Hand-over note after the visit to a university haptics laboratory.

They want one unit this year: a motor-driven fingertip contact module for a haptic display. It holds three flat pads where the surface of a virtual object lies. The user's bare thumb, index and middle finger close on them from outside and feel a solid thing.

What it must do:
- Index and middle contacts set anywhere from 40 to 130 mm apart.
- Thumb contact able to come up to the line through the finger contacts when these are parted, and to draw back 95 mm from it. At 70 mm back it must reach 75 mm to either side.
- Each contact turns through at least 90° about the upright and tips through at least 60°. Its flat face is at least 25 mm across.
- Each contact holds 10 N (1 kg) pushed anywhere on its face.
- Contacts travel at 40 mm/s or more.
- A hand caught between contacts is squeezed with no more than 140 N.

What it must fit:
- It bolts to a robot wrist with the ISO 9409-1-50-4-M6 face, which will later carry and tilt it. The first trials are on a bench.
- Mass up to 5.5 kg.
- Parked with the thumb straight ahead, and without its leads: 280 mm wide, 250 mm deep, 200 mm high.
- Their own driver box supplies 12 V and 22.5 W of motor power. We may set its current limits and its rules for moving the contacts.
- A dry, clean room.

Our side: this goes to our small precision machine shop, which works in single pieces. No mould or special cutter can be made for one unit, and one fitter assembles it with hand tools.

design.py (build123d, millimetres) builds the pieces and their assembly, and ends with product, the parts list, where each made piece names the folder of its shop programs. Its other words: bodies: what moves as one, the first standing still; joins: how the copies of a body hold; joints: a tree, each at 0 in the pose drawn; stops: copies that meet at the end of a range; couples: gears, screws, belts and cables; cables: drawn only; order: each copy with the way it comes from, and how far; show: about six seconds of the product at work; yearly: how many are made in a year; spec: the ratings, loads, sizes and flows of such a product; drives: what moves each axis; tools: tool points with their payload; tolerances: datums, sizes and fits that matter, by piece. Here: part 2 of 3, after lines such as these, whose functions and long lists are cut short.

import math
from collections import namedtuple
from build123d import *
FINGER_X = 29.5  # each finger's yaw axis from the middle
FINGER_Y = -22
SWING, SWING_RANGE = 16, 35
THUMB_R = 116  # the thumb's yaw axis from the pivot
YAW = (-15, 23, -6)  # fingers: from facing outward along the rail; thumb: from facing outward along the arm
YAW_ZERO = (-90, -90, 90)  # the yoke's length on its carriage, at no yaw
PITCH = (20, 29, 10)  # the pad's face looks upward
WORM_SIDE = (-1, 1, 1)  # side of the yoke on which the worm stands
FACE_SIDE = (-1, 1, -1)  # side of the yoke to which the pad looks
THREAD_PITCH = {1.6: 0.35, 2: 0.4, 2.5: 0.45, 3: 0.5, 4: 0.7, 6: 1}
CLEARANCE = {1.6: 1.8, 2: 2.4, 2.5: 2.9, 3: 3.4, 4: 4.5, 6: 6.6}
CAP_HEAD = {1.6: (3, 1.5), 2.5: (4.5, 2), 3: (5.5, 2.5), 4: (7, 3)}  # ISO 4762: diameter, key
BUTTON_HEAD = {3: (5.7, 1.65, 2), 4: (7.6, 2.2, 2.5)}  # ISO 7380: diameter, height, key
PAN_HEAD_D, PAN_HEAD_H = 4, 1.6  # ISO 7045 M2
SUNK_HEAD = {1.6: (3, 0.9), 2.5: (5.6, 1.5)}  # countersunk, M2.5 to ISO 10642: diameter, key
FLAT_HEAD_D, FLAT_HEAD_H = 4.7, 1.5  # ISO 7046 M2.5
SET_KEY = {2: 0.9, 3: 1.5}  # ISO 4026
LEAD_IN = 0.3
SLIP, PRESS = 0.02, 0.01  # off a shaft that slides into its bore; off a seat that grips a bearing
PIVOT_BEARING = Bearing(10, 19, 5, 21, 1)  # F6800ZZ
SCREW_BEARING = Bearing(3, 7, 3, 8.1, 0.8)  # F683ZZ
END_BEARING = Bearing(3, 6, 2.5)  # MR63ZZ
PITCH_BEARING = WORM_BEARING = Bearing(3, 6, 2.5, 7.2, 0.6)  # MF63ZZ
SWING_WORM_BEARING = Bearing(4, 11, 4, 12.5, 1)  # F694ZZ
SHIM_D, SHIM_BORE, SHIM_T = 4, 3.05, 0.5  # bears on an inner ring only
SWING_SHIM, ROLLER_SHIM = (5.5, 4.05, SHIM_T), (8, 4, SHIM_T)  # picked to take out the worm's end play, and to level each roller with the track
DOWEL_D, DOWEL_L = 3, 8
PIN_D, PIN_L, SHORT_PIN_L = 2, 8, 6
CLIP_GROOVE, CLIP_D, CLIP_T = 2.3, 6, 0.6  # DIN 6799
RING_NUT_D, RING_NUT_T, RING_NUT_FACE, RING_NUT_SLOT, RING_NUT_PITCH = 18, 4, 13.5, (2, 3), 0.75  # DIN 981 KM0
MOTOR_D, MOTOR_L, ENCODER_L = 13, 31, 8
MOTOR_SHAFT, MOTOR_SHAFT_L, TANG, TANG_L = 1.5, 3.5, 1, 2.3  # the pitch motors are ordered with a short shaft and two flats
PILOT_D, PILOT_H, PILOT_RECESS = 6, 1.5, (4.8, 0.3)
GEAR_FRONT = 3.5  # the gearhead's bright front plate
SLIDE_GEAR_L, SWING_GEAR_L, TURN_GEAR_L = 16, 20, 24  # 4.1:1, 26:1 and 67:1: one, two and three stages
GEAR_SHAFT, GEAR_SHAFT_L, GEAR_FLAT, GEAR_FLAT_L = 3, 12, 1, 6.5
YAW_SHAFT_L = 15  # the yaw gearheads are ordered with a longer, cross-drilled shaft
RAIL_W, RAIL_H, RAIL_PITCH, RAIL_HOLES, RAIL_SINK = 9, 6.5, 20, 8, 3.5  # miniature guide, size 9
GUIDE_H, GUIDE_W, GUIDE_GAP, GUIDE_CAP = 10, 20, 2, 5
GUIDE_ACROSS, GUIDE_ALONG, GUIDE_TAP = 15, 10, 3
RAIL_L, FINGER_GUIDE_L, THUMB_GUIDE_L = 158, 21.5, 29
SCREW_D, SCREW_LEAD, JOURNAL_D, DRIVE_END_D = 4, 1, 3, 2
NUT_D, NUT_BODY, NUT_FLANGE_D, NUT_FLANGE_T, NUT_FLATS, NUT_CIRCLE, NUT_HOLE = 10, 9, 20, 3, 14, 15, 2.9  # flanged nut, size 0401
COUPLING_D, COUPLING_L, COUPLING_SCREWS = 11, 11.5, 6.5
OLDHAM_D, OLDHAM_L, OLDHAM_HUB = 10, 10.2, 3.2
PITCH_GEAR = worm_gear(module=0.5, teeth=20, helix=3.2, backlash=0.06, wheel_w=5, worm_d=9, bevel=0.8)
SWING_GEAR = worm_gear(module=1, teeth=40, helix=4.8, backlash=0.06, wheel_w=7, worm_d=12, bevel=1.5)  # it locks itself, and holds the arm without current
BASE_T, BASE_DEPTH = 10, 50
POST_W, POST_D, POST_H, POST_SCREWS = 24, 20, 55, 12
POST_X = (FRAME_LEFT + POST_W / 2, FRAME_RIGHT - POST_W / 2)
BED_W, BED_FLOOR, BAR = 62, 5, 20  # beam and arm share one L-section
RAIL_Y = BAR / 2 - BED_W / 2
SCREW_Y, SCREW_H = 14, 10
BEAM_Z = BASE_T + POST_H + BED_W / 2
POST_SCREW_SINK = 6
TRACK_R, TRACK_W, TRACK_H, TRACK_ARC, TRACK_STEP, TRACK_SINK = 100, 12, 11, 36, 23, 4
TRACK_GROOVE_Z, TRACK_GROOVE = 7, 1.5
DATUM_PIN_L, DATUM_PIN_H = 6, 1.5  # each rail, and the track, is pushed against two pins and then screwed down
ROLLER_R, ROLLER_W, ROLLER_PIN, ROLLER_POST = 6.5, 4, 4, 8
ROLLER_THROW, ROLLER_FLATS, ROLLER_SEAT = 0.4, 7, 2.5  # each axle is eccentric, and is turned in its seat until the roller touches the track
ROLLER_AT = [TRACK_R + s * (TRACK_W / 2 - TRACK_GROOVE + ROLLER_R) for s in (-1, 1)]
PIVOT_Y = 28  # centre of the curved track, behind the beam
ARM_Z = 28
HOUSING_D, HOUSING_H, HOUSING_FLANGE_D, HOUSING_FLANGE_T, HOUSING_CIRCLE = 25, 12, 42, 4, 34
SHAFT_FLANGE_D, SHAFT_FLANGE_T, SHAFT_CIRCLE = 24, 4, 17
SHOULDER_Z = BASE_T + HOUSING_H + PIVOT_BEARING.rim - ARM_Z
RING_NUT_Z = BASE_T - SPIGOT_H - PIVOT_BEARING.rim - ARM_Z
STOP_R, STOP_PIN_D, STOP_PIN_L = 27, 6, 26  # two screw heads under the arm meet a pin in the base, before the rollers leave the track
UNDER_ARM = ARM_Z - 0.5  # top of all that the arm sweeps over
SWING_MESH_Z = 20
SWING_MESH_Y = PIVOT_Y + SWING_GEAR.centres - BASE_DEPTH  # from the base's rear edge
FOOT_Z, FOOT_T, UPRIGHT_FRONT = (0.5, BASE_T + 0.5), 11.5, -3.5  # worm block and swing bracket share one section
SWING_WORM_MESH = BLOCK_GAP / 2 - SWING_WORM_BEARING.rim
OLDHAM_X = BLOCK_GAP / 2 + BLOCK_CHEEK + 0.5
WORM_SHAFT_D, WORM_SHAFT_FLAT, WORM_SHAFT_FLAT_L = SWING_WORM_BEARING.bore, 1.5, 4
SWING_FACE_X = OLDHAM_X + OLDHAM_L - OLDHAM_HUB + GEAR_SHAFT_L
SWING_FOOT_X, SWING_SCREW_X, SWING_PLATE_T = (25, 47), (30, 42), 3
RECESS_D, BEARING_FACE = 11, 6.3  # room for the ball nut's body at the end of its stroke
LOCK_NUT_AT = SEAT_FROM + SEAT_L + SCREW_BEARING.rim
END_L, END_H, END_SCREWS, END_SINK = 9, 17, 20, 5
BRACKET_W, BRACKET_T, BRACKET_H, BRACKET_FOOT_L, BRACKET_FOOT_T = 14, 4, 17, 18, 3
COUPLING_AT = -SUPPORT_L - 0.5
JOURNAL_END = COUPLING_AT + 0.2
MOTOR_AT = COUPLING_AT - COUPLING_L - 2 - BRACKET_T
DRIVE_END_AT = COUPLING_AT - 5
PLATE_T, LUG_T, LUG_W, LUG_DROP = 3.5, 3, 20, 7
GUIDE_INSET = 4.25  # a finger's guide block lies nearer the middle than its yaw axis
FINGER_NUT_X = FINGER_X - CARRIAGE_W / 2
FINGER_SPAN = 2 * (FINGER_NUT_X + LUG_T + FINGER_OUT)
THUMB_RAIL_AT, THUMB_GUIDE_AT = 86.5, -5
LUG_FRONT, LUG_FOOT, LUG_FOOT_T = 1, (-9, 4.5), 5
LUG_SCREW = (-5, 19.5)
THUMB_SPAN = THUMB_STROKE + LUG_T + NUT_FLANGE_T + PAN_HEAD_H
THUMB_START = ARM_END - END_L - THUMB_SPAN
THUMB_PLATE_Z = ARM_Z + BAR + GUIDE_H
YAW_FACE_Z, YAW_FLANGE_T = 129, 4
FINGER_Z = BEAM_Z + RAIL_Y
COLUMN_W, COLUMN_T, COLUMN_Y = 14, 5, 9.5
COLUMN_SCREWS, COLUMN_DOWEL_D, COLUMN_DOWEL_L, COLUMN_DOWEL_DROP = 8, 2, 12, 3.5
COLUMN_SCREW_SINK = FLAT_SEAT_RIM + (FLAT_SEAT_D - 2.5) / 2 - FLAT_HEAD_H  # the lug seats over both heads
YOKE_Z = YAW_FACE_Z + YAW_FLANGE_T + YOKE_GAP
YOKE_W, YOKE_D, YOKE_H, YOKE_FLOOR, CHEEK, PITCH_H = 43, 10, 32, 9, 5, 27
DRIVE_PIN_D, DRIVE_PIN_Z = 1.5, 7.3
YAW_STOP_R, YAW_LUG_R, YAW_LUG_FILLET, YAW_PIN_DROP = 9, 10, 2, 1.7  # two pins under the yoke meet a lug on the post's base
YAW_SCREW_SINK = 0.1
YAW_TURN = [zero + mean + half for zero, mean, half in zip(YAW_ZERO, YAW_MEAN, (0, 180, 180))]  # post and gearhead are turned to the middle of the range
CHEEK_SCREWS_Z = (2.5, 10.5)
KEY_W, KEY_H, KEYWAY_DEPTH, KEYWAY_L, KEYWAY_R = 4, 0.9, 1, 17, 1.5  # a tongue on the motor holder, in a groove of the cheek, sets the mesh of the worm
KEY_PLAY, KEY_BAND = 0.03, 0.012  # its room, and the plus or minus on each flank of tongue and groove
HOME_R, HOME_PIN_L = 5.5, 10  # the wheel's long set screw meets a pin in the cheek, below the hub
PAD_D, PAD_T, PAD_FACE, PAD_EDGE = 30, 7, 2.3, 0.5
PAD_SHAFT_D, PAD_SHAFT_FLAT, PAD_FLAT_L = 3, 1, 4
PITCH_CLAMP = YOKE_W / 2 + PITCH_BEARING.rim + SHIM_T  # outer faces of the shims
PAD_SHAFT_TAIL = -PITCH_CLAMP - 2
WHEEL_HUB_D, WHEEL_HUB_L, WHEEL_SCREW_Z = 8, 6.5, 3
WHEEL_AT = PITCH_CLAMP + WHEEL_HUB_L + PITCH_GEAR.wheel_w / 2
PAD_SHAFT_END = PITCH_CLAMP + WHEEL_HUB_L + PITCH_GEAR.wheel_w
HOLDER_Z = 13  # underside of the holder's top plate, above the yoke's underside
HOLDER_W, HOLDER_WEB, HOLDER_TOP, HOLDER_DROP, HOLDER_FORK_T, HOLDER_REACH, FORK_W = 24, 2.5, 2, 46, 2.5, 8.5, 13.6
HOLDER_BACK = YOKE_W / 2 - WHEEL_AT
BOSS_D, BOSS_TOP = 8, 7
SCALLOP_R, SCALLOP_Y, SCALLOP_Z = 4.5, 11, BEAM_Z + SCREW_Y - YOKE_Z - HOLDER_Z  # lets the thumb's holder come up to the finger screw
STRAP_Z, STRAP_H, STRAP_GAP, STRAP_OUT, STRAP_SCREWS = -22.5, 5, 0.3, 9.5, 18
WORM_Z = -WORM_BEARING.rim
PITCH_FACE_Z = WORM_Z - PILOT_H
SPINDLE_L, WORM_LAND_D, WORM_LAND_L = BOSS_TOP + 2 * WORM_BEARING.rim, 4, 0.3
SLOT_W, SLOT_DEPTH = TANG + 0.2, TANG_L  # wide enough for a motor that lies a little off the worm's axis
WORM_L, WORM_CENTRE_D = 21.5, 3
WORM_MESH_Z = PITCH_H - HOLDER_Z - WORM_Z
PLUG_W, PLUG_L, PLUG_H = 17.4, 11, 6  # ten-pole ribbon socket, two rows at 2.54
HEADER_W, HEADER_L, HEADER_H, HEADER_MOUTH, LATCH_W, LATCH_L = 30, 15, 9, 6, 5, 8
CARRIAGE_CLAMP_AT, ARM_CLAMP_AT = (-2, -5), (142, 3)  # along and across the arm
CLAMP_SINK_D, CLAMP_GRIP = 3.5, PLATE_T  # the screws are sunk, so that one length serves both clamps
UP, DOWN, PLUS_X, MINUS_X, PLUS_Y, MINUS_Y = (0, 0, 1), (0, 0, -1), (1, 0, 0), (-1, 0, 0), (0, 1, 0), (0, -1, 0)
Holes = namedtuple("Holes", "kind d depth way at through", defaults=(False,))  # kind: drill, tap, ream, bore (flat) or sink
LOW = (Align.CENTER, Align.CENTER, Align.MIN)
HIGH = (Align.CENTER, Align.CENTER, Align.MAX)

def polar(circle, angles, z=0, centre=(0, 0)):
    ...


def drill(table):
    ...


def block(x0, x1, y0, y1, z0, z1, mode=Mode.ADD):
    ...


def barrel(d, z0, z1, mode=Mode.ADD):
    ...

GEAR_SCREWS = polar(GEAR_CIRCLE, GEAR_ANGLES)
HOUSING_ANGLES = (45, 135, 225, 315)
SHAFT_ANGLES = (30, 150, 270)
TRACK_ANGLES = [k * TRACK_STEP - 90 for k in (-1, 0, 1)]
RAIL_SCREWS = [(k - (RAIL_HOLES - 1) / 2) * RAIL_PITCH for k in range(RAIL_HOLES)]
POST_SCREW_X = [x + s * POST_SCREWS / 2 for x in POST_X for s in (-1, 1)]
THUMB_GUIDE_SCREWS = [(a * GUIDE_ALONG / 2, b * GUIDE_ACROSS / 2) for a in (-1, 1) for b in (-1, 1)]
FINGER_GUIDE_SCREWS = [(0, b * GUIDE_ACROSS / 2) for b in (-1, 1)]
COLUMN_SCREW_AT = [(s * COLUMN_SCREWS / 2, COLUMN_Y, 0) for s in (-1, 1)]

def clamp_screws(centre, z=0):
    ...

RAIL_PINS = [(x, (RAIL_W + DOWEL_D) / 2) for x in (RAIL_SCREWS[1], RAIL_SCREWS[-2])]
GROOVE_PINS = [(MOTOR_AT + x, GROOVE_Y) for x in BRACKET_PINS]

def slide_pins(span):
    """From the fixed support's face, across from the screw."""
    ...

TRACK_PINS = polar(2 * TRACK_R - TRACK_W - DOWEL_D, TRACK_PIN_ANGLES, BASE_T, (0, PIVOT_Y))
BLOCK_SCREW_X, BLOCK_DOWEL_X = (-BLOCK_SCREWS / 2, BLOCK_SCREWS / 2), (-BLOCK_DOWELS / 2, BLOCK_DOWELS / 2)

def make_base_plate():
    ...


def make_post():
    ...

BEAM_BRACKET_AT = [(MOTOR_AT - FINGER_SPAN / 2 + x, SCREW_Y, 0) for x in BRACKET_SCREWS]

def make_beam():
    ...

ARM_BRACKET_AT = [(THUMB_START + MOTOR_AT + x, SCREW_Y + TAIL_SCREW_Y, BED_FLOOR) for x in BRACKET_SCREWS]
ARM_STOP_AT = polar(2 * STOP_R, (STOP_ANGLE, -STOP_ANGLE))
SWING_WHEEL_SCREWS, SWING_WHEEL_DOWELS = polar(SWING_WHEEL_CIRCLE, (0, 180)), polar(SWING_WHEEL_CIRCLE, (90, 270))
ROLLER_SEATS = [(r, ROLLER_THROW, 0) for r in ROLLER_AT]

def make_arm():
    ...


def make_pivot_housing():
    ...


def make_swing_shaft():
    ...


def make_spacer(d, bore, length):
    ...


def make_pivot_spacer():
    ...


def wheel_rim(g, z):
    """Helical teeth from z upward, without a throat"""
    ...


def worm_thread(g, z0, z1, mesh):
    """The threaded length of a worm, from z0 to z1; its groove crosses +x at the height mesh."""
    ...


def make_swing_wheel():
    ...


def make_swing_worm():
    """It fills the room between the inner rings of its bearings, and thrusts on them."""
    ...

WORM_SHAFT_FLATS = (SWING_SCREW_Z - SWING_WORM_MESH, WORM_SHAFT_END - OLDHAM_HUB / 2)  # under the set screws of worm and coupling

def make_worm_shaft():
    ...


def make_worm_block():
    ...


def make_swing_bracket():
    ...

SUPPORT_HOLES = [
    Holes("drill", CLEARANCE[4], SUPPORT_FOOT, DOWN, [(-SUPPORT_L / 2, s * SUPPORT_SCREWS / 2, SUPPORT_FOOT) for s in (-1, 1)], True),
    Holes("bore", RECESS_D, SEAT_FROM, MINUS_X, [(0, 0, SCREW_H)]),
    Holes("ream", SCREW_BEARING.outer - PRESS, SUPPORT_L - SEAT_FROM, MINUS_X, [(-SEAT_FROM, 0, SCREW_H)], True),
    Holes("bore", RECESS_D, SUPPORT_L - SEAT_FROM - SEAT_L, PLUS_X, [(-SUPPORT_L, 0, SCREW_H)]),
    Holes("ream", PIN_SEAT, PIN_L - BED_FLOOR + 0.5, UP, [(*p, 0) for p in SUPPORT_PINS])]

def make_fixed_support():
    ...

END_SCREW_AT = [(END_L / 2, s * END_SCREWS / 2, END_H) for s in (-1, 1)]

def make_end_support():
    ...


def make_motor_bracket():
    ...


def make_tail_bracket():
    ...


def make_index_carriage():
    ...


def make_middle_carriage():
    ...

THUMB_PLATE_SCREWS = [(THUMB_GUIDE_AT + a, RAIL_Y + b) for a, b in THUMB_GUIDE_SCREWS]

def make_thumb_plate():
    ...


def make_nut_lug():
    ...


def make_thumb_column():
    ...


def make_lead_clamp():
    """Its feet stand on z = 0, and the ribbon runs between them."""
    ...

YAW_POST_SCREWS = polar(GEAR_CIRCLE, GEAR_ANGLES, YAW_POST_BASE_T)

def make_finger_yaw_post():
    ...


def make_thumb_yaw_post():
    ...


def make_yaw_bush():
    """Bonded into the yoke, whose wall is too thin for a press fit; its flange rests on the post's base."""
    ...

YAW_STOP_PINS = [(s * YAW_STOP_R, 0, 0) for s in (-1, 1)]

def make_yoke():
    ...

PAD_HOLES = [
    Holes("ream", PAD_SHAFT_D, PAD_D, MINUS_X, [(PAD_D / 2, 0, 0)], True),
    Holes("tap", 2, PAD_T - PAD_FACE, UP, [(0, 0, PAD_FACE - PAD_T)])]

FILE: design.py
def make_pad():
    with BuildPart() as pad:
        barrel(PAD_D, PAD_FACE - PAD_T, PAD_FACE)
        chamfer(pad.edges().filter_by(GeomType.CIRCLE), PAD_EDGE)
        drill(PAD_HOLES)
    return pad.part


PAD_SHAFT_FLATS = (0, PITCH_CLAMP + WHEEL_SCREW_Z)  # under the set screws of pad and wheel
CLIP_GROOVE_W = CLIP_T + 0.05


def make_pad_shaft():
    with BuildPart() as shaft:
        barrel(PAD_SHAFT_D - SLIP, PAD_SHAFT_TAIL, PAD_SHAFT_END)
        chamfer(shaft.edges().filter_by(GeomType.CIRCLE), LEAD_IN)
        barrel(2 * PAD_SHAFT_D, -PITCH_CLAMP - CLIP_GROOVE_W, -PITCH_CLAMP, Mode.SUBTRACT)
        barrel(CLIP_GROOVE, -PITCH_CLAMP - CLIP_GROOVE_W, -PITCH_CLAMP)
        for z in PAD_SHAFT_FLATS:
            block(PAD_SHAFT_FLAT, PAD_SHAFT_D, -PAD_SHAFT_D, PAD_SHAFT_D, z - PAD_FLAT_L / 2, z + PAD_FLAT_L / 2, Mode.SUBTRACT)
    return shaft.part


WHEEL_BORE = Holes("ream", PAD_SHAFT_D, WHEEL_HUB_L + PITCH_GEAR.wheel_w, UP, [(0, 0, 0)], True)
WHEEL_HOLES = [Holes("tap", 2, WHEEL_HUB_D / 2, MINUS_X, [(WHEEL_HUB_D / 2, 0, WHEEL_SCREW_Z)])]


def make_worm_wheel():
    rim = wheel_rim(PITCH_GEAR, WHEEL_HUB_L)
    with BuildPart() as wheel:
        barrel(WHEEL_HUB_D, 0, WHEEL_HUB_L)
        add(rim)
        drill([WHEEL_BORE, *WHEEL_HOLES])
    return wheel.part


WORM_HOLES = [Holes("sink", WORM_CENTRE_D, 0, DOWN, [(0, 0, WORM_L)])]


def make_worm():
    thread = worm_thread(PITCH_GEAR, SPINDLE_L + WORM_LAND_L, WORM_L, WORM_MESH_Z)
    with BuildPart() as worm:
        barrel(WORM_BEARING.bore - SLIP, 0, SPINDLE_L)
        chamfer(worm.edges().sort_by(Axis.Z)[0], LEAD_IN)
        Box(WORM_BEARING.bore, SLOT_W, SLOT_DEPTH, align=LOW, mode=Mode.SUBTRACT)
        barrel(WORM_LAND_D, SPINDLE_L, SPINDLE_L + WORM_LAND_L)  # bears on the upper inner ring
        add(thread)
        drill(WORM_HOLES)
    return worm.part


KEY_BACK = HOLDER_BACK - KEY_H
KEYS = [(s * PITCH_GEAR.centres - (KEY_W - KEY_PLAY) / 2, s * PITCH_GEAR.centres + (KEY_W - KEY_PLAY) / 2) for s in (-1, 1)]
HOLDER_HOLES = [
    Holes("ream", WORM_BEARING.outer - PRESS, BOSS_TOP, UP, [(0, 0, 0)], True),
    Holes("sink", WORM_BEARING.outer + 2 * LEAD_IN, 0, DOWN, [(0, 0, BOSS_TOP)]),
    Holes("drill", CLEARANCE[2], KEY_H + HOLDER_WEB, PLUS_X, [(KEY_BACK, s * PITCH_GEAR.centres, z - HOLDER_Z) for s in (-1, 1) for z in CHEEK_SCREWS_Z], True),
    Holes("tap", 2, -STRAP_GAP - HOLDER_BACK, MINUS_X, [(-STRAP_GAP, s * STRAP_SCREWS / 2, STRAP_Z) for s in (-1, 1)], True)]


def make_motor_holder():
    """An E: top plate, saddle and guard fork. Tongues and holes on both edges of the web serve either hand."""
    half = HOLDER_W / 2
    with BuildPart() as holder:
        block(HOLDER_BACK, HOLDER_BACK + HOLDER_WEB, -half, half, -HOLDER_DROP, 0)
        block(HOLDER_BACK, HOLDER_REACH, -half, half, 0, HOLDER_TOP)
        barrel(BOSS_D, HOLDER_TOP, BOSS_TOP)
        for key in KEYS:
            block(KEY_BACK, HOLDER_BACK, *key, -HOLDER_Z, HOLDER_TOP)
        block(HOLDER_BACK, -STRAP_GAP, -half, half, STRAP_Z - STRAP_H / 2, STRAP_Z + STRAP_H / 2)
        block(HOLDER_BACK, HOLDER_REACH, -half, half, -HOLDER_DROP, HOLDER_FORK_T - HOLDER_DROP)
        barrel(MOTOR_D, STRAP_Z - STRAP_H / 2, STRAP_Z + STRAP_H / 2, Mode.SUBTRACT)
        with BuildSketch(Plane.XY.offset(-HOLDER_DROP)):
            with Locations((HOLDER_REACH, 0)):
                SlotCenterToCenter(2 * HOLDER_REACH, FORK_W)
        extrude(amount=HOLDER_FORK_T, mode=Mode.SUBTRACT)
        drill(HOLDER_HOLES)
    return holder.part


def make_thumb_motor_holder():
    with BuildPart() as holder:
        add(make_motor_holder())
        with BuildSketch(Plane.YZ.offset(HOLDER_BACK)):
            with Locations((SCALLOP_Y + SCALLOP_R, SCALLOP_Z)):
                SlotCenterToCenter(2 * SCALLOP_R, 2 * SCALLOP_R)
        extrude(amount=HOLDER_WEB, mode=Mode.SUBTRACT)
    return holder.part


STRAP_HOLES = [Holes("drill", CLEARANCE[2], STRAP_OUT - STRAP_GAP, MINUS_X, [(STRAP_OUT, s * STRAP_SCREWS / 2, 0) for s in (-1, 1)], True)]


def make_motor_strap():
    with BuildPart() as strap:
        block(STRAP_GAP, STRAP_OUT, -HOLDER_W / 2, HOLDER_W / 2, -STRAP_H / 2, STRAP_H / 2)
        Cylinder(MOTOR_D / 2, STRAP_H, mode=Mode.SUBTRACT)
        drill(STRAP_HOLES)
    return strap.part


# ---------------------------------------------------------------- bought: drives
def nose():
    """The pilot on a motor's or gearhead's face."""
    barrel(PILOT_D - SLIP, 0, PILOT_H)
    barrel(PILOT_RECESS[0], PILOT_H - PILOT_RECESS[1], PILOT_H, Mode.SUBTRACT)


def make_gearhead_front():
    with BuildPart() as front:
        barrel(MOTOR_D, -GEAR_FRONT, 0)
        nose()
        barrel(GEAR_SHAFT + 0.06, -GEAR_FRONT, PILOT_H, Mode.SUBTRACT)
        drill([Holes("bore", 1.6, GEAR_FRONT, DOWN, GEAR_SCREWS)])
    return front.part


def make_gearhead(length):
    with BuildPart() as ring:
        barrel(MOTOR_D, -length, -GEAR_FRONT)
        chamfer(ring.edges().sort_by(Axis.Z)[0], 0.2)
        barrel(MOTOR_D - 1.6, -GEAR_FRONT - 2.7, -GEAR_FRONT, Mode.SUBTRACT)
    return ring.part


def output_shaft(length):
    with BuildPart() as shaft:
        barrel(GEAR_SHAFT, -GEAR_FRONT - 0.6, length)
        chamfer(shaft.edges().sort_by(Axis.Z)[-1], LEAD_IN)
        barrel(MOTOR_D - 2.4, -GEAR_FRONT - 2.6, -GEAR_FRONT - 0.6)  # planet carrier
        barrel(GEAR_SHAFT + 2, -GEAR_FRONT - 0.6, -GEAR_FRONT - 0.05)
    return shaft.part


def make_gearhead_shaft():
    with BuildPart() as shaft:
        add(output_shaft(GEAR_SHAFT_L))
        block(-GEAR_SHAFT, GEAR_SHAFT, -GEAR_SHAFT, -GEAR_FLAT, GEAR_SHAFT_L - GEAR_FLAT_L, GEAR_SHAFT_L, Mode.SUBTRACT)
    return shaft.part


def make_yaw_shaft():
    with BuildPart() as shaft:
        add(output_shaft(YAW_SHAFT_L))
        drill([Holes("bore", DRIVE_PIN_D + SLIP, GEAR_SHAFT, MINUS_Y, [(0, GEAR_SHAFT / 2, YOKE_Z - YAW_FACE_Z + DRIVE_PIN_Z)])])
    return shaft.part


def make_geared_motor():
    with BuildPart() as motor:
        barrel(MOTOR_D, -MOTOR_L, 0)
        chamfer(motor.edges().filter_by(GeomType.CIRCLE), 0.2)
    return motor.part


def make_pitch_motor():
    with BuildPart() as motor:
        add(make_geared_motor())
        nose()
        barrel(MOTOR_D - 1.6, 6 - MOTOR_L, -3, Mode.SUBTRACT)
        barrel(MOTOR_SHAFT + 0.06, 1 - MOTOR_L, PILOT_H, Mode.SUBTRACT)
    return motor.part


def make_pitch_rotor():
    with BuildPart() as rotor:
        barrel(MOTOR_SHAFT, 1.5 - MOTOR_L, MOTOR_SHAFT_L)
        barrel(MOTOR_D - 2.2, 6.05 - MOTOR_L, -3.05)  # coreless winding
        for y in (-TANG / 2 - MOTOR_SHAFT, TANG / 2):
            block(-MOTOR_SHAFT, MOTOR_SHAFT, y, y + MOTOR_SHAFT, MOTOR_SHAFT_L - TANG_L, MOTOR_SHAFT_L, Mode.SUBTRACT)
    return rotor.part


def make_encoder():
    with BuildPart() as encoder:
        barrel(MOTOR_D, -ENCODER_L, 0)
        fillet(encoder.edges().sort_by(Axis.Z)[0], 1)
    return encoder.part


COUPLING_SCREW_Z = [-COUPLING_L / 2 + s * COUPLING_SCREWS / 2 for s in (-1, 1)]


def make_coupling():
    with BuildPart() as coupling:
        barrel(COUPLING_D, -COUPLING_L, 0)
        chamfer(coupling.edges().filter_by(GeomType.CIRCLE), 0.4)
        barrel(GEAR_SHAFT, -COUPLING_L, -COUPLING_L / 2 + 0.5, Mode.SUBTRACT)
        barrel(DRIVE_END_D, -COUPLING_L / 2, 0, Mode.SUBTRACT)
        for s in (-1, 1):  # flexure slits
            with Locations((0, s * (COUPLING_D / 2 - 3), -COUPLING_L / 2 + s * 0.6)):
                Box(COUPLING_D, 9, 0.7, mode=Mode.SUBTRACT)
        drill([Holes("bore", 2, COUPLING_D / 2, MINUS_Y, [(0, COUPLING_D / 2, z) for z in COUPLING_SCREW_Z])])
    return coupling.part


OLDHAM_SCREW_Z = (OLDHAM_HUB / 2, OLDHAM_L - OLDHAM_HUB / 2)


def make_swing_coupling():
    """Takes up the offset between the worm's shaft and its gearhead."""
    with BuildPart() as coupling:
        for z, bore in ((0, WORM_SHAFT_D), (OLDHAM_L - OLDHAM_HUB, GEAR_SHAFT)):
            barrel(OLDHAM_D, z, z + OLDHAM_HUB)
            barrel(bore, z, z + OLDHAM_HUB, Mode.SUBTRACT)
        barrel(OLDHAM_D - 0.4, OLDHAM_HUB, OLDHAM_L - OLDHAM_HUB)  # sliding disc
        barrel(WORM_SHAFT_D + 0.2, OLDHAM_HUB, OLDHAM_L - OLDHAM_HUB, Mode.SUBTRACT)
        drill([Holes("bore", 2, OLDHAM_D / 2, PLUS_Y, [(0, -OLDHAM_D / 2, z) for z in OLDHAM_SCREW_Z])])
    return coupling.part


def make_ball_screw(span):
    with BuildPart() as screw:
        barrel(JOURNAL_D, JOURNAL_END, 0)  # its end carries M3
        barrel(JOURNAL_D - SLIP, span, span + END_L)
        barrel(DRIVE_END_D, DRIVE_END_AT, 0)
        chamfer(screw.edges().sort_by(Axis.Z)[-1], LEAD_IN)
        barrel(SCREW_D, -BEARING_FACE, span + BEARING_FACE)  # the ball thread, at its major diameter
        block(-1, 1, DRIVE_END_D / 2 - 0.2, DRIVE_END_D, DRIVE_END_AT, COUPLING_AT - 0.5, Mode.SUBTRACT)
    return screw.part


def make_ball_nut():
    with BuildPart() as nut:
        barrel(NUT_FLANGE_D, -NUT_FLANGE_T, 0)
        Box(NUT_FLANGE_D, NUT_FLATS, NUT_FLANGE_T, align=HIGH, mode=Mode.INTERSECT)
        barrel(NUT_D - SLIP, 0, NUT_BODY)
        chamfer(nut.edges().sort_by(Axis.Z)[-1], 0.5)
        barrel(SCREW_D + 0.1, -NUT_FLANGE_T, NUT_BODY, Mode.SUBTRACT)
        drill([Holes("bore", NUT_HOLE, NUT_FLANGE_T, DOWN, polar(NUT_CIRCLE, (0, 180)))])
    return nut.part


# ---------------------------------------------------------------- bought: guides and bearings
def rail_section(play=0):
    w, n, h = RAIL_W / 2 + play, RAIL_W / 2 - 0.8 + play, RAIL_H + play
    side = [(w, 0), (w, 3), (n, 3.8), (n, 4.4), (w, 5.2), (w, h - 0.3), (w - 0.3, h)]
    with BuildSketch(Plane.YZ) as section:
        Polygon(*side, *[(-y, z) for y, z in reversed(side)], align=None)
    return section.sketch


def make_rail():
    section = rail_section()
    with BuildPart() as rail:
        extrude(section, amount=RAIL_L / 2, both=True)
        with Locations(*[(x, 0, RAIL_H) for x in RAIL_SCREWS]):
            CounterBoreHole(1.75, 3, RAIL_SINK)
    return rail.part


def make_guide_block(length, screws):
    section = rail_section(0.05)
    with BuildPart() as guide:
        block(GUIDE_CAP - length / 2, length / 2 - GUIDE_CAP, -GUIDE_W / 2, GUIDE_W / 2, GUIDE_GAP, GUIDE_H)
        block(-length / 2, length / 2, 0.3 - GUIDE_W / 2, GUIDE_W / 2 - 0.3, GUIDE_GAP, GUIDE_H - 0.4)  # end caps
        extrude(section, amount=length / 2, both=True, mode=Mode.SUBTRACT)
        drill([Holes("bore", 3, GUIDE_TAP, DOWN, [(*p, GUIDE_H) for p in screws])])
        for s in (-1, 1):  # sunk screws of the end caps
            drill([Holes("bore", 2.6, 0.4, (-s, 0, 0), [(s * length / 2, b * GUIDE_ACROSS / 2, RAIL_H - 1) for b in (-1, 1)])])
    return guide.part


def make_track():
    w, h, z, g = TRACK_W / 2, TRACK_H, TRACK_GROOVE_Z, TRACK_GROOVE
    side = [(w, 0), (w, z - g), (w - g, z), (w, z + g), (w, h - 1), (w - 1, h)]
    with BuildPart() as track:
        with BuildSketch(Plane.XZ.rotated((0, 0, -90 - TRACK_ARC))):
            Polygon(*[(TRACK_R + r, z) for r, z in side], *[(TRACK_R - r, z) for r, z in reversed(side)], align=None)
        revolve(axis=Axis.Z, revolution_arc=2 * TRACK_ARC)
        with Locations(*polar(2 * TRACK_R, TRACK_ANGLES, TRACK_H)):
            CounterBoreHole(1.75, 3, TRACK_SINK)
    return track.part


ROLLER_DROP = ARM_Z - BASE_T - TRACK_GROOVE_Z
ROLLER_POST_H, ROLLER_TAP = ROLLER_DROP + ROLLER_SEAT - SHIM_T, 6.5


def make_roller_axle():
    with BuildPart() as axle:
        with Locations((0, ROLLER_THROW)):
            barrel(ROLLER_POST, ROLLER_W / 2 + 0.05, ROLLER_POST_H)
            chamfer(axle.edges().sort_by(Axis.Z)[-1], LEAD_IN)
            barrel(3, ROLLER_POST_H - ROLLER_TAP, ROLLER_POST_H, Mode.SUBTRACT)
        for x in (-ROLLER_FLATS / 2 - 1, ROLLER_FLATS / 2):  # spanner flats, above the track
            block(x, x + 1, -ROLLER_POST, ROLLER_POST, TRACK_H - TRACK_GROOVE_Z + 1, ROLLER_DROP - 1, Mode.SUBTRACT)
        barrel(ROLLER_PIN, -ROLLER_W, ROLLER_W)
        barrel(ROLLER_POST - 1, -ROLLER_W, -ROLLER_W / 2 - 0.05)
    return axle.part


def make_roller_wheel():
    r, w = ROLLER_PIN / 2 + 0.03, ROLLER_W / 2
    with BuildPart() as wheel:
        with BuildSketch(Plane.XZ):
            Polygon((r, -w), (ROLLER_R - w, -w), (ROLLER_R - 0.4, -0.4), (ROLLER_R - 0.4, 0.4), (ROLLER_R - w, w), (r, w), align=None)
        revolve(axis=Axis.Z)
    return wheel.part


def race(b):
    return b.bore + 0.32 * (b.outer - b.bore)


def ball_row(b, play=0, mode=Mode.ADD):
    barrel((b.bore + 2 * b.outer) / 3 + 2 * play, -0.7 * b.width - play, -0.3 * b.width + play, mode)


def make_inner_ring(b):
    with BuildPart() as ring:
        barrel(race(b), -b.width, 0)
        ball_row(b)
        barrel(b.bore, -b.width, 0, Mode.SUBTRACT)
    return ring.part


def make_outer_ring(b):
    """With its shields; the flanged face lies on z = 0."""
    with BuildPart() as ring:
        barrel(b.outer, -b.width, 0)
        if b.flange:
            barrel(b.flange, -b.rim, 0)
        barrel(race(b) + 0.06, -b.width, 0, Mode.SUBTRACT)
        ball_row(b, 0.03, Mode.SUBTRACT)
        for z in (-b.width, -0.25):
            barrel(b.outer - 0.28 * (b.outer - b.bore), z, z + 0.25, Mode.SUBTRACT)
    return ring.part


# ---------------------------------------------------------------- bought: fasteners and plugs
def key_socket(key, top, depth):
    with BuildSketch(Plane.XY.offset(top)) as hexagon:
        RegularPolygon(key / 2, 6, major_radius=False)
    extrude(hexagon.sketch, amount=-depth, mode=Mode.SUBTRACT)


def shank(d, length):
    barrel(d, 0.12 * d - length, 0)
    with Locations((0, 0, -length)):
        Cone(0.38 * d, d / 2, 0.12 * d, align=LOW)


def make_cap_screw(d, length):
    head, key = CAP_HEAD[d]
    with BuildPart() as screw:
        barrel(head, 0, d)
        chamfer(screw.edges().sort_by(Axis.Z)[-1], 0.08 * d)
        shank(d, length)
        key_socket(key, d, 0.55 * d)
    return screw.part


def domed_head(d, high, rim, top):
    with BuildSketch(Plane.XZ) as section:
        with BuildLine():
            Polyline((top / 2, high), (0, high), (0, 0), (d / 2, 0), (d / 2, rim))
            RadiusArc((d / 2, rim), (top / 2, high), -0.55 * d)
        make_face()
    revolve(section.sketch, axis=Axis.Z)


def make_button_screw(d, length):
    head, high, key = BUTTON_HEAD[d]
    with BuildPart() as screw:
        domed_head(head, high, 0.15 * high, 1.25 * key)
        shank(d, length)
        key_socket(key, high, 0.6 * high)
    return screw.part


def cross_recess(across, top):
    with Locations(Pos(0, 0, top), Location((0, 0, top), (0, 0, 90))):
        Box(across, 0.5, 0.9, align=HIGH, mode=Mode.SUBTRACT)


def make_pan_screw(length):
    with BuildPart() as screw:
        domed_head(PAN_HEAD_D, PAN_HEAD_H, 0.45 * PAN_HEAD_H, 0.6 * PAN_HEAD_D)
        shank(2, length)
        cross_recess(2, PAN_HEAD_H)
    return screw.part


def make_flat_screw(length):
    cone = (FLAT_HEAD_D - 2.5) / 2
    with BuildPart() as screw:
        barrel(FLAT_HEAD_D, cone - FLAT_HEAD_H, 0)
        with Locations((0, 0, -FLAT_HEAD_H)):
            Cone(2.5 / 2, FLAT_HEAD_D / 2, cone, align=LOW)
        shank(2.5, length)
        cross_recess(2.5, 0)
    return screw.part


def make_sunk_screw(d, length):
    head, key = SUNK_HEAD[d]
    with BuildPart() as screw:
        Cone(d / 2, head / 2, (head - d) / 2, align=HIGH)
        shank(d, length)
        key_socket(key, 0, 0.44 * d)
    return screw.part


def make_set_screw(d, length):
    with BuildPart() as screw:
        shank(d, length)
        key_socket(SET_KEY[d], 0, 0.39 * length)
    return screw.part


def make_dowel(d, length):
    with BuildPart() as pin:
        barrel(d, 0, length)
        chamfer(pin.edges().filter_by(GeomType.CIRCLE), d / 10)
    return pin.part


def make_stop_pin():
    """ISO 8735: an M4 thread in its foot draws it out again, once it is warmed."""
    with BuildPart() as pin:
        add(make_dowel(STOP_PIN_D, STOP_PIN_L))
        barrel(4, 0, STOP_PIN_D, Mode.SUBTRACT)
    return pin.part


def make_lock_nut():
    """ISO 4032 M3."""
    with BuildPart() as nut:
        barrel(6.4, 0, 2.4)
        chamfer(nut.edges().filter_by(GeomType.CIRCLE), 0.44)
        with BuildSketch():
            RegularPolygon(2.75, 6, major_radius=False)
        extrude(amount=2.4, mode=Mode.INTERSECT)
        barrel(3, 0, 2.4, Mode.SUBTRACT)
    return nut.part


def make_ring_nut():
    with BuildPart() as nut:
        with BuildSketch(Plane.XZ):
            r0, r1, r2 = PIVOT_BEARING.bore / 2, RING_NUT_FACE / 2, RING_NUT_D / 2
            Polygon((r0, 0), (r1, 0), (r2, (r2 - r1) * math.tan(math.radians(30))), (r2, RING_NUT_T), (r0, RING_NUT_T), align=None)
        revolve(axis=Axis.Z)
        with PolarLocations(r2, 4):
            Box(*RING_NUT_SLOT, RING_NUT_T, align=(Align.MAX, Align.CENTER, Align.MIN), mode=Mode.SUBTRACT)
    return nut.part


def make_clip():
    with BuildPart() as clip:
        with BuildSketch():
            Circle(CLIP_D / 2)
            Circle(CLIP_GROOVE / 2, mode=Mode.SUBTRACT)
            Polygon((0, -0.9), (CLIP_D / 2, -1.1), (CLIP_D / 2, 1.1), (0, 0.9), align=None, mode=Mode.SUBTRACT)
        extrude(amount=CLIP_T)
    return clip.part

def make_plug():
    """Its nose lies on y = 0 and the lead leaves toward +y; the rib on top is its key."""
    z = (HEADER_H - PLUG_H) / 2
    with BuildPart() as plug:
        block(-PLUG_W / 2, PLUG_W / 2, 0, PLUG_L, z, z + PLUG_H)
        block(-1.9, 1.9, 0, HEADER_MOUTH, z + PLUG_H, z + PLUG_H + 0.8)
    return plug.part


def make_header():
    z, half = (HEADER_H - PLUG_H) / 2, HEADER_W / 2
    with BuildPart() as header:
        block(-half, half, HEADER_MOUTH - HEADER_L, HEADER_MOUTH, 0, HEADER_H)
        block(-PLUG_W / 2 - 0.05, PLUG_W / 2 + 0.05, 0, HEADER_MOUTH, z, z + PLUG_H + 0.05, Mode.SUBTRACT)
        block(-2.1, 2.1, 0, HEADER_MOUTH, z, HEADER_H, Mode.SUBTRACT)
        with BuildSketch(Plane.XY.offset(z)):  # two latches that hook behind the plug
            x, y = PLUG_W / 2, HEADER_MOUTH
            Polygon((x + 2, y), (x + LATCH_W, y), (half, y + LATCH_L), (x + 1, y + LATCH_L), (x - 0.6, PLUG_L + 0.4), (x - 0.6, PLUG_L), (x + 2, PLUG_L), align=None)
            mirror(about=Plane.YZ)
        extrude(amount=PLUG_H)
        drill([Holes("bore", 2.6, HEADER_H, UP, [(s * (half - 3), -4, 0) for s in (-1, 1)])])
    return header.part


# ---------------------------------------------------------------- where everything lies
FLIP, ALONG = Rot(0, 180, 0), Plane.YZ.location
BEAM = Location((0, POST_D, BEAM_Z), (90, 0, 0))
PIVOT = Pos(0, PIVOT_Y, 0)
ARM = PIVOT * Location((0, 0, ARM_Z), (0, 0, SWING - 90))
THUMB = ARM * Pos(THUMB_R, 0, BAR + GUIDE_H)
FINGERS = [Pos(s * FINGER_X, FINGER_Y, FINGER_Z) for s in (-1, 1)]
SPANS = (FINGER_SPAN, THUMB_SPAN)
SLIDES = [BEAM * Pos(-FINGER_SPAN / 2, SCREW_Y, BED_FLOOR), ARM * Pos(THUMB_START, SCREW_Y, BED_FLOOR)]
SCREWS = [s * Pos(0, 0, SCREW_H) * ALONG for s in SLIDES]
RAILS = [BEAM * Pos(0, RAIL_Y, BAR), ARM * Pos(THUMB_RAIL_AT, RAIL_Y, BAR)]
NUTS = [SCREWS[0] * Pos(0, 0, FINGER_SPAN / 2 - FINGER_NUT_X) * FLIP, SCREWS[0] * Pos(0, 0, FINGER_SPAN / 2 + FINGER_NUT_X),
        SCREWS[1] * Pos(0, 0, THUMB_R + LUG_FRONT - LUG_T - THUMB_START)]
SLIDE_DRIVES = [s * Pos(0, 0, MOTOR_AT) for s in SCREWS]
YAW_AXES = [*(f * Pos(0, 0, YAW_FACE_Z - FINGER_Z) for f in FINGERS), THUMB * Pos(0, 0, YAW_FACE_Z - THUMB_PLATE_Z)]
YAW_DRIVES = [a * Rot(0, 0, turn) for a, turn in zip(YAW_AXES, YAW_TURN)]
YAW_POSTS = [d * Pos(0, 0, YAW_FLANGE_T) for d in YAW_DRIVES]
YOKES = [a * Location((0, 0, YOKE_Z - YAW_FACE_Z), (0, 0, zero + yaw)) for a, zero, yaw in zip(YAW_AXES, YAW_ZERO, YAW)]
REAR_EDGE = Pos(0, BASE_DEPTH, 0)
SWING_AXIS = REAR_EDGE * Pos(0, SWING_MESH_Y, SWING_MESH_Z) * ALONG
SWING_WORM = SWING_AXIS * Rot(0, 0, 180 + SWING_GEAR.teeth * SWING)
SWING_DRIVE = SWING_AXIS * Pos(0, 0, SWING_FACE_X) * FLIP
PAD_TURN = [side * (pitch - 90) for side, pitch in zip(FACE_SIDE, PITCH)]
PADS = [y * Location((0, 0, PITCH_H), (turn, 0, 0)) for y, turn in zip(YOKES, PAD_TURN)]
PAD_SHAFTS = [p * Rot(0, 90, 0) for p in PADS]
HOLDERS = [y * Pos(WHEEL_AT, side * PITCH_GEAR.centres, HOLDER_Z) for y, side in zip(YOKES, WORM_SIDE)]
PITCH_DRIVES = [h * Pos(0, 0, PITCH_FACE_Z) for h in HOLDERS]
WORMS = [h * Rot(0, 0, -side * (90 + PITCH_GEAR.teeth * (turn - 90))) for h, side, turn in zip(HOLDERS, WORM_SIDE, PAD_TURN)]
ROLLERS = [ARM * Pos(r, 0, -ROLLER_DROP) for r in ROLLER_AT]
PIVOT_BEARINGS = [ARM * Pos(0, 0, SHOULDER_Z), ARM * Pos(0, 0, RING_NUT_Z) * FLIP]
SCREW_BEARINGS = [s * at for s in SCREWS for at in (Pos(0, 0, -BEARING_FACE), Pos(0, 0, -LOCK_NUT_AT) * FLIP)]
END_BEARINGS = [s * Pos(0, 0, span + BEARING_FACE) * FLIP for s, span in zip(SCREWS, SPANS)]
SWING_WORM_BEARINGS = [SWING_AXIS * turn * Pos(0, 0, -SWING_WORM_MESH) for turn in (Pos(), FLIP)]
WORM_BEARINGS = [h * at for h in HOLDERS for at in (Pos(0, 0, WORM_Z + SPINDLE_L), Pos(0, 0, WORM_Z) * FLIP)]
PITCH_BEARINGS = [s * turn * Pos(0, 0, YOKE_W / 2 + PITCH_BEARING.rim) for s in PAD_SHAFTS for turn in (Pos(), FLIP)]
LEAD_CLAMPS = [THUMB * Pos(*CARRIAGE_CLAMP_AT, PLATE_T), ARM * Location((*ARM_CLAMP_AT, 0), (180, 0, 0))]
HEADER_PLACES = [(-108, -72, -40), (-36, -103, 30), (-40, -150, -30), (-3, -149, 10), (106, -26, 140), (128, -74, 20), (114, 72, 100), (112, 37, 100), (142, 2, 70)]
BOX_PLUG_X, BOX_PLUG_Y = 190, (-102, -168, -190, -124, -36, -80, 74, 40, 0)  # the ends that go into the driver box
PLUGS = [Location((x, y, 0), (0, 0, turn)) for x, y, turn in HEADER_PLACES] + [Location((BOX_PLUG_X, y, (PLUG_H - HEADER_H) / 2), (0, 0, 90)) for y in BOX_PLUG_Y]


def facing(point, way):
    """The place of a screw whose head looks that way."""
    return Plane(point, z_dir=way).location


COUPLING_SET_SCREWS = [s * facing((0, flat + 4, COUPLING_AT + z), PLUS_Y) for s in SCREWS for flat, z in zip((GEAR_FLAT, DRIVE_END_D / 2 - 0.2), COUPLING_SCREW_Z)]
COUPLING_SET_SCREWS += [SWING_WORM * facing((0, -flat - 4, OLDHAM_X + z), MINUS_Y) for flat, z in zip((WORM_SHAFT_FLAT, GEAR_FLAT), OLDHAM_SCREW_Z)]

if __name__ == "__main__":
    post, fixed_support, end_support, rail = make_post(), make_fixed_support(), make_end_support(), make_rail()
    yoke, pad, pad_shaft, worm_wheel, worm = make_yoke(), make_pad(), make_pad_shaft(), make_worm_wheel(), make_worm()
    motor_holder, motor_strap, pitch_motor, pitch_rotor = make_motor_holder(), make_motor_strap(), make_pitch_motor(), make_pitch_rotor()
    front, gear_shaft, motor, encoder = make_gearhead_front(), make_gearhead_shaft(), make_geared_motor(), make_encoder()
    slide_gearhead, turn_gearhead, coupling, ball_nut = make_gearhead(SLIDE_GEAR_L), make_gearhead(TURN_GEAR_L), make_coupling(), make_ball_nut()
    finger_guide, roller_axle, roller_wheel = make_guide_block(FINGER_GUIDE_L, FINGER_GUIDE_SCREWS), make_roller_axle(), make_roller_wheel()
    inner = {b: make_inner_ring(b) for b in (PIVOT_BEARING, SCREW_BEARING, END_BEARING, PITCH_BEARING, SWING_WORM_BEARING)}
    outer = {b: make_outer_ring(b) for b in inner}
    cap = {size: make_cap_screw(*size) for size in ((1.6, 6), (2.5, 8), (3, 5), (3, 8), (3, 12), (3, 16), (3, 20), (4, 12), (4, 20))}
    button = {size: make_button_screw(*size) for size in ((3, 6), (3, 8), (3, 10), (3, 12), (4, 12))}
    sunk = {size: make_sunk_screw(*size) for size in ((1.6, 8), (2.5, 8))}
    column_screw = make_flat_screw(10)
    pan = {length: make_pan_screw(length) for length in (6, 8, 14)}
    grub = {size: make_set_screw(*size) for size in ((2, 3), (2, 4), (2, 6), (3, 3))}
    pin = {length: make_dowel(PIN_D, length) for length in (SHORT_PIN_L, PIN_L, HOME_PIN_L)}
    dowel, datum_pin, drive_pin = make_dowel(DOWEL_D, DOWEL_L), make_dowel(DOWEL_D, DATUM_PIN_L), make_dowel(DRIVE_PIN_D, YOKE_D)
    finger_yaw_post, yaw_bush, yaw_shaft = make_finger_yaw_post(), make_yaw_bush(), make_yaw_shaft()
    shim, roller_shim = make_spacer(SHIM_D, SHIM_BORE, SHIM_T), make_spacer(*ROLLER_SHIM)
    lock_nut, clip, plug, header, lead_clamp = make_lock_nut(), make_clip(), make_plug(), make_header(), make_lead_clamp()
    assembly = Compound(children=[
        Pos(0, 0, 0) * make_base_plate(),  # Base plate-1
        *[Pos(x, POST_D / 2, BASE_T) * post for x in POST_X],  # Post
        BEAM * make_beam(),  # Beam-1
        *[Pos(x, POST_D / 2, z - DOWEL_L / 2) * dowel for z in (BASE_T, BASE_T + POST_H) for x in POST_X],  # Post dowel
        *[Pos(x, POST_D / 2, 4.5) * FLIP * cap[4, 12] for x in POST_SCREW_X],  # Post screw
        *[Pos(x, POST_D / 2, BASE_T + POST_H + BAR - POST_SCREW_SINK) * cap[3, 20] for x in POST_SCREW_X],  # Beam screw
        *[Pos(p) * Pos(0, 0, DATUM_PIN_H - DATUM_PIN_L) * datum_pin for p in TRACK_PINS],  # Track pin
        PIVOT * Pos(0, 0, BASE_T) * make_track(),  # Curved track-1
        *[PIVOT * Pos(p) * cap[3, 12] for p in polar(2 * TRACK_R, TRACK_ANGLES, BASE_T + TRACK_H - TRACK_SINK)],  # Track screw
        PIVOT * Pos(0, 0, BASE_T) * make_pivot_housing(),  # Pivot housing-1
        *[PIVOT * Pos(p) * button[3, 10] for p in polar(HOUSING_CIRCLE, HOUSING_ANGLES, BASE_T + HOUSING_FLANGE_T)],  # Housing screw
        *[at * outer[PIVOT_BEARING] for at in PIVOT_BEARINGS],  # Pivot bearing outer ring
        *[at * inner[PIVOT_BEARING] for at in PIVOT_BEARINGS],  # Pivot bearing inner ring
        ARM * Pos(0, 0, RING_NUT_Z + PIVOT_BEARING.width) * make_pivot_spacer(),  # Pivot spacer-1
        ARM * make_swing_shaft(),  # Swing shaft-1
        PIVOT_BEARINGS[1] * make_ring_nut(),  # Ring nut-1
        ARM * make_arm(),  # Arm-1
        *[ARM * Pos(p) * cap[2.5, 8] for p in polar(SHAFT_CIRCLE, SHAFT_ANGLES, BED_FLOOR)],  # Arm screw
        *[at * roller_axle for at in ROLLERS],  # Roller axle
        *[at * roller_wheel for at in ROLLERS],  # Roller wheel
        *[ARM * Pos(x, y, ROLLER_SEAT - SHIM_T) * roller_shim for x, y, _ in ROLLER_SEATS],  # Roller shim
        *[ARM * Pos(x, y, BED_FLOOR) * button[3, 8] for x, y, _ in ROLLER_SEATS],  # Roller screw
        PIVOT * Pos(0, -STOP_R, UNDER_ARM - STOP_PIN_L) * make_stop_pin(),  # Stop pin-1
        *[ARM * Pos(p) * FLIP * cap[3, 5] for p in ARM_STOP_AT],  # Stop screw
        ARM * make_swing_wheel(),  # Swing wheel-1
        *[ARM * Pos(x, y, -DOWEL_L / 2) * dowel for x, y, _ in SWING_WHEEL_DOWELS],  # Swing wheel dowel
        *[ARM * Pos(x, y, BED_FLOOR) * button[3, 12] for x, y, _ in SWING_WHEEL_SCREWS],  # Swing wheel screw
        REAR_EDGE * make_worm_block(),  # Worm block-1
        *[REAR_EDGE * facing((x, -DOWEL_L / 2, BASE_T / 2), PLUS_Y) * dowel for x in BLOCK_DOWEL_X],  # Worm block dowel
        *[REAR_EDGE * facing((x, FOOT_T, BASE_T / 2), PLUS_Y) * cap[4, 20] for x in BLOCK_SCREW_X],  # Worm block screw
        *[at * outer[SWING_WORM_BEARING] for at in SWING_WORM_BEARINGS],  # Swing worm bearing outer ring
        *[at * inner[SWING_WORM_BEARING] for at in SWING_WORM_BEARINGS],  # Swing worm bearing inner ring
        SWING_WORM * Pos(0, 0, -SWING_WORM_MESH) * make_swing_worm(),  # Swing worm-1
        SWING_WORM_BEARINGS[1] * make_spacer(*SWING_SHIM),  # Swing worm shim-1
        SWING_WORM * make_worm_shaft(),  # Worm shaft-1
        SWING_WORM * facing((0, -WORM_SHAFT_FLAT - 3, WORM_SHAFT_FLATS[0]), MINUS_Y) * grub[3, 3],  # Worm set screw-1
        SWING_WORM * Pos(0, 0, OLDHAM_X) * make_swing_coupling(),  # Swing coupling-1
        SWING_WORM * Pos(0, 0, SWING_FACE_X) * FLIP * gear_shaft,  # Swing output shaft-1
        REAR_EDGE * make_swing_bracket(),  # Swing bracket-1
        *[REAR_EDGE * facing((x, FOOT_T, BASE_T / 2), PLUS_Y) * cap[4, 20] for x in SWING_SCREW_X],  # Swing bracket screw
        *[at * Pos(x, y, DATUM_PIN_H - DATUM_PIN_L) * datum_pin for at in RAILS for x, y in RAIL_PINS],  # Rail pin
        *[at * Pos(x, y, -BED_FLOOR) * pin[PIN_L] for at, span in zip(SLIDES, SPANS) for x, y in slide_pins(span)],  # Slide pin
        *[at * Pos(x, y, -BED_FLOOR) * pin[SHORT_PIN_L] for at in SLIDES for x, y in GROOVE_PINS],  # Bracket pin
        RAILS[0] * rail,  # Finger rail-1
        RAILS[1] * rail,  # Thumb rail-1
        *[at * Pos(x, 0, RAIL_H - RAIL_SINK) * cap[3, 8] for at in RAILS for x in RAIL_SCREWS],  # Rail screw
        *[RAILS[0] * Pos(s * (FINGER_X - GUIDE_INSET), 0, 0) * finger_guide for s in (-1, 1)],  # Finger guide block
        ARM * Pos(THUMB_R + THUMB_GUIDE_AT, RAIL_Y, BAR) * make_guide_block(THUMB_GUIDE_L, THUMB_GUIDE_SCREWS),  # Thumb guide block-1
        SCREWS[0] * make_ball_screw(FINGER_SPAN),  # Finger ball screw-1
        SCREWS[1] * make_ball_screw(THUMB_SPAN),  # Thumb ball screw-1
        NUTS[0] * ball_nut,  # Index ball nut-1
        NUTS[1] * ball_nut,  # Middle ball nut-1
        NUTS[2] * ball_nut,  # Thumb ball nut-1
        *[at * Pos(p) * FLIP * pan[6] for at in NUTS for p in polar(NUT_CIRCLE, (0, 180), -NUT_FLANGE_T)],  # Flange screw
        *[at * fixed_support for at in SLIDES],  # Fixed support
        *[at * Pos(p) * button[4, 12] for at in SLIDES for p in SUPPORT_HOLES[0].at],  # Fixed support screw
        *[at * outer[SCREW_BEARING] for at in SCREW_BEARINGS],  # Fixed bearing outer ring
        *[at * inner[SCREW_BEARING] for at in SCREW_BEARINGS],  # Fixed bearing inner ring
        *[at * Pos(0, 0, SCREW_BEARING.width - LOCK_NUT_AT) * shim for at in SCREWS],  # Bearing shim
        *[at * lock_nut for at in SCREW_BEARINGS[1::2]],  # Bearing nut
        *[at * Pos(span, 0, 0) * end_support for at, span in zip(SLIDES, SPANS)],  # End support
        *[at * Pos(span + x, y, z - END_SINK) * cap[3, 16] for at, span in zip(SLIDES, SPANS) for x, y, z in END_SCREW_AT],  # End support screw
        *[at * outer[END_BEARING] for at in END_BEARINGS],  # End bearing outer ring
        *[at * inner[END_BEARING] for at in END_BEARINGS],  # End bearing inner ring
        *[at * Pos(0, 0, COUPLING_AT) * coupling for at in SCREWS],  # Coupling
        *[at * grub[2, 4] for at in COUPLING_SET_SCREWS],  # Coupling set screw
        SLIDES[0] * Pos(MOTOR_AT, 0, 0) * make_motor_bracket(),  # Motor bracket-1
        *[BEAM * Pos(p) * FLIP * sunk[2.5, 8] for p in BEAM_BRACKET_AT],  # Motor bracket screw
        SLIDES[1] * Pos(MOTOR_AT, 0, 0) * make_tail_bracket(),  # Tail bracket-1
        *[ARM * Pos(x, y, z + BRACKET_FOOT_T) * cap[2.5, 8] for x, y, z in ARM_BRACKET_AT],  # Tail bracket screw
        *[at * front for at in SLIDE_DRIVES],  # Slide gearhead front
        *[at * slide_gearhead for at in SLIDE_DRIVES],  # Slide gearhead
        *[at * Pos(0, 0, -SLIDE_GEAR_L) * motor for at in SLIDE_DRIVES],  # Slide motor
        *[at * Pos(0, 0, -SLIDE_GEAR_L - MOTOR_L) * encoder for at in SLIDE_DRIVES],  # Slide encoder
        *[at * Rot(0, 0, 180) * gear_shaft for at in SLIDE_DRIVES],  # Slide output shaft
        *[at * front for at in YAW_DRIVES],  # Turn gearhead front
        *[at * turn_gearhead for at in YAW_DRIVES],  # Turn gearhead
        *[at * Pos(0, 0, -TURN_GEAR_L) * motor for at in YAW_DRIVES],  # Turn motor
        *[at * Pos(0, 0, -TURN_GEAR_L - MOTOR_L) * encoder for at in YAW_DRIVES],  # Turn encoder
        SWING_DRIVE * front,  # Swing gearhead front-1
        SWING_DRIVE * make_gearhead(SWING_GEAR_L),  # Swing gearhead-1
        SWING_DRIVE * Pos(0, 0, -SWING_GEAR_L) * motor,  # Swing motor-1
        SWING_DRIVE * Pos(0, 0, -SWING_GEAR_L - MOTOR_L) * encoder,  # Swing encoder-1
        *[at * Pos(0, 0, YAW_FACE_Z - YOKE_Z) * yaw_shaft for at in YOKES],  # Turn output shaft
        *[at * Pos(x, y, t) * cap[1.6, 6] for at, t in zip([*SLIDE_DRIVES, SWING_DRIVE], (BRACKET_T, BRACKET_T, SWING_PLATE_T)) for x, y, _ in GEAR_SCREWS],  # Gearhead screw
        FINGERS[0] * make_index_carriage(),  # Index carriage-1
        FINGERS[1] * make_middle_carriage(),  # Middle carriage-1
        THUMB * make_thumb_plate(),  # Thumb plate-1
        THUMB * make_nut_lug(),  # Nut lug-1
        THUMB * Pos(0, 0, PLATE_T) * make_thumb_column(),  # Thumb column-1
        THUMB * Pos(0, COLUMN_Y, -COLUMN_DOWEL_DROP) * make_dowel(COLUMN_DOWEL_D, COLUMN_DOWEL_L),  # Column dowel-1
        *[THUMB * Pos(x, y, COLUMN_SCREW_SINK) * FLIP * column_screw for x, y, _ in COLUMN_SCREW_AT],  # Column screw
        THUMB * Pos(*LUG_SCREW, PLATE_T) * button[3, 8],  # Lug screw-1
        *[RAILS[0] * Pos(s * (FINGER_X - GUIDE_INSET), b, GUIDE_H + PLATE_T) * button[3, 6] for s in (-1, 1) for _, b in FINGER_GUIDE_SCREWS],  # Carriage screw
        *[THUMB * Pos(*p, PLATE_T) * button[3, 6] for p in THUMB_PLATE_SCREWS],  # Carriage screw
        *[at * finger_yaw_post for at in YAW_POSTS[:2]],  # Finger yaw post
        YAW_POSTS[2] * make_thumb_yaw_post(),  # Thumb yaw post-1
        *[at * Pos(x, y, z - YAW_SCREW_SINK) * sunk[1.6, 8] for at in YAW_POSTS for x, y, z in YAW_POST_SCREWS],  # Yaw post screw
        *[at * yaw_bush for at in YOKES],  # Yaw bush
        *[at * facing((0, -YOKE_D / 2, DRIVE_PIN_Z), PLUS_Y) * drive_pin for at in YOKES],  # Drive pin
        *[at * Pos(x, y, -YAW_PIN_DROP) * pin[SHORT_PIN_L] for at in YOKES for x, y, _ in YAW_STOP_PINS],  # Yaw stop pin
        *[at * facing((YOKE_W / 2 - CHEEK, 0, PITCH_H - HOME_R), PLUS_X) * pin[HOME_PIN_L] for at in YOKES],  # Pitch stop pin
        *[at * yoke for at in YOKES],  # Yoke
        *[at * outer[PITCH_BEARING] for at in PITCH_BEARINGS],  # Pitch bearing outer ring
        *[at * inner[PITCH_BEARING] for at in PITCH_BEARINGS],  # Pitch bearing inner ring
        *[at * shim for at in PITCH_BEARINGS],  # Pitch shim
        *[at * pad for at in PADS],  # Pad
        *[at * pad_shaft for at in PAD_SHAFTS],  # Pad shaft
        *[at * Pos(0, 0, -PITCH_CLAMP - CLIP_T) * clip for at in PAD_SHAFTS],  # Shaft clip
        *[at * Pos(0, 0, PITCH_CLAMP) * worm_wheel for at in PAD_SHAFTS],  # Worm wheel
        *[at * facing((PAD_SHAFT_FLAT + 3, 0, PAD_SHAFT_FLATS[0]), PLUS_X) * grub[2, 3] for at in PAD_SHAFTS],  # Shaft set screw
        *[at * facing((PAD_SHAFT_FLAT + 6, 0, PAD_SHAFT_FLATS[1]), PLUS_X) * grub[2, 6] for at in PAD_SHAFTS],  # Wheel set screw
        *[at * motor_holder for at in HOLDERS[:2]],  # Motor holder
        HOLDERS[2] * make_thumb_motor_holder(),  # Thumb motor holder-1
        *[at * facing((YOKE_W / 2 + HOLDER_WEB, 0, z), PLUS_X) * pan[8] for at in YOKES for z in CHEEK_SCREWS_Z],  # Holder screw
        *[at * Pos(0, 0, STRAP_Z) * motor_strap for at in HOLDERS],  # Motor strap
        *[at * facing((x, y, STRAP_Z), PLUS_X) * pan[14] for at in HOLDERS for x, y, _ in STRAP_HOLES[0].at],  # Strap screw
        *[at * pitch_motor for at in PITCH_DRIVES],  # Pitch motor
        *[at * Pos(0, 0, -MOTOR_L) * encoder for at in PITCH_DRIVES],  # Pitch encoder
        *[at * Pos(0, 0, PITCH_FACE_Z) * pitch_rotor for at in WORMS],  # Pitch rotor
        *[at * outer[WORM_BEARING] for at in WORM_BEARINGS],  # Worm bearing outer ring
        *[at * inner[WORM_BEARING] for at in WORM_BEARINGS],  # Worm bearing inner ring
        *[at * Pos(0, 0, WORM_Z) * worm for at in WORMS],  # Worm
        *[at * lead_clamp for at in LEAD_CLAMPS],  # Lead clamp
        *[at * Pos(p) * FLIP * cap[1.6, 6] for at in LEAD_CLAMPS for p in clamp_screws((0, 0), -CLAMP_GRIP)],  # Lead clamp screw
        *[at * plug for at in PLUGS],  # Lead plug
        *[at * header for at in PLUGS[:len(HEADER_PLACES)]],  # Latch header
    ])


# ---------------------------------------------------------------- the product
def n(piece, *numbers):
    return [f"{piece}-{k}" for k in numbers]


def run(piece, first, count):
    return n(piece, *range(first, first + count))


def each(k, *pieces):
    return [f"{piece}-{k}" for piece in pieces]


def point(frame, *p):
    return [round(v, 3) for v in (frame * Pos(p or (0, 0, 0))).position]


def way(frame, d):
    return [round(v, 6) for v in (frame * Pos(d)).position - frame.position]


def made(material, finish):
    return lambda name: {"folder": name.lower().replace(" ", "_"), "material": material, "finish": finish}


def unit(name, material, finish, grams, threads=()):
    return {"bought": name, "material": material, "finish": finish, "grams": grams, **({"threads": list(threads)} if threads else {})}


def thread(d, start, end, male=False, pitch=None):
    return {"male": male, "d": d, "pitch": pitch or THREAD_PITCH[d], "from": list(start), "to": list(end)}


def bearing(piece, name, grams):
    return {f"{piece} outer ring": unit(name, "bearing steel", "steel", round(0.75 * grams, 2)), f"{piece} inner ring": unit(name, "bearing steel", "steel", round(0.25 * grams, 2))}
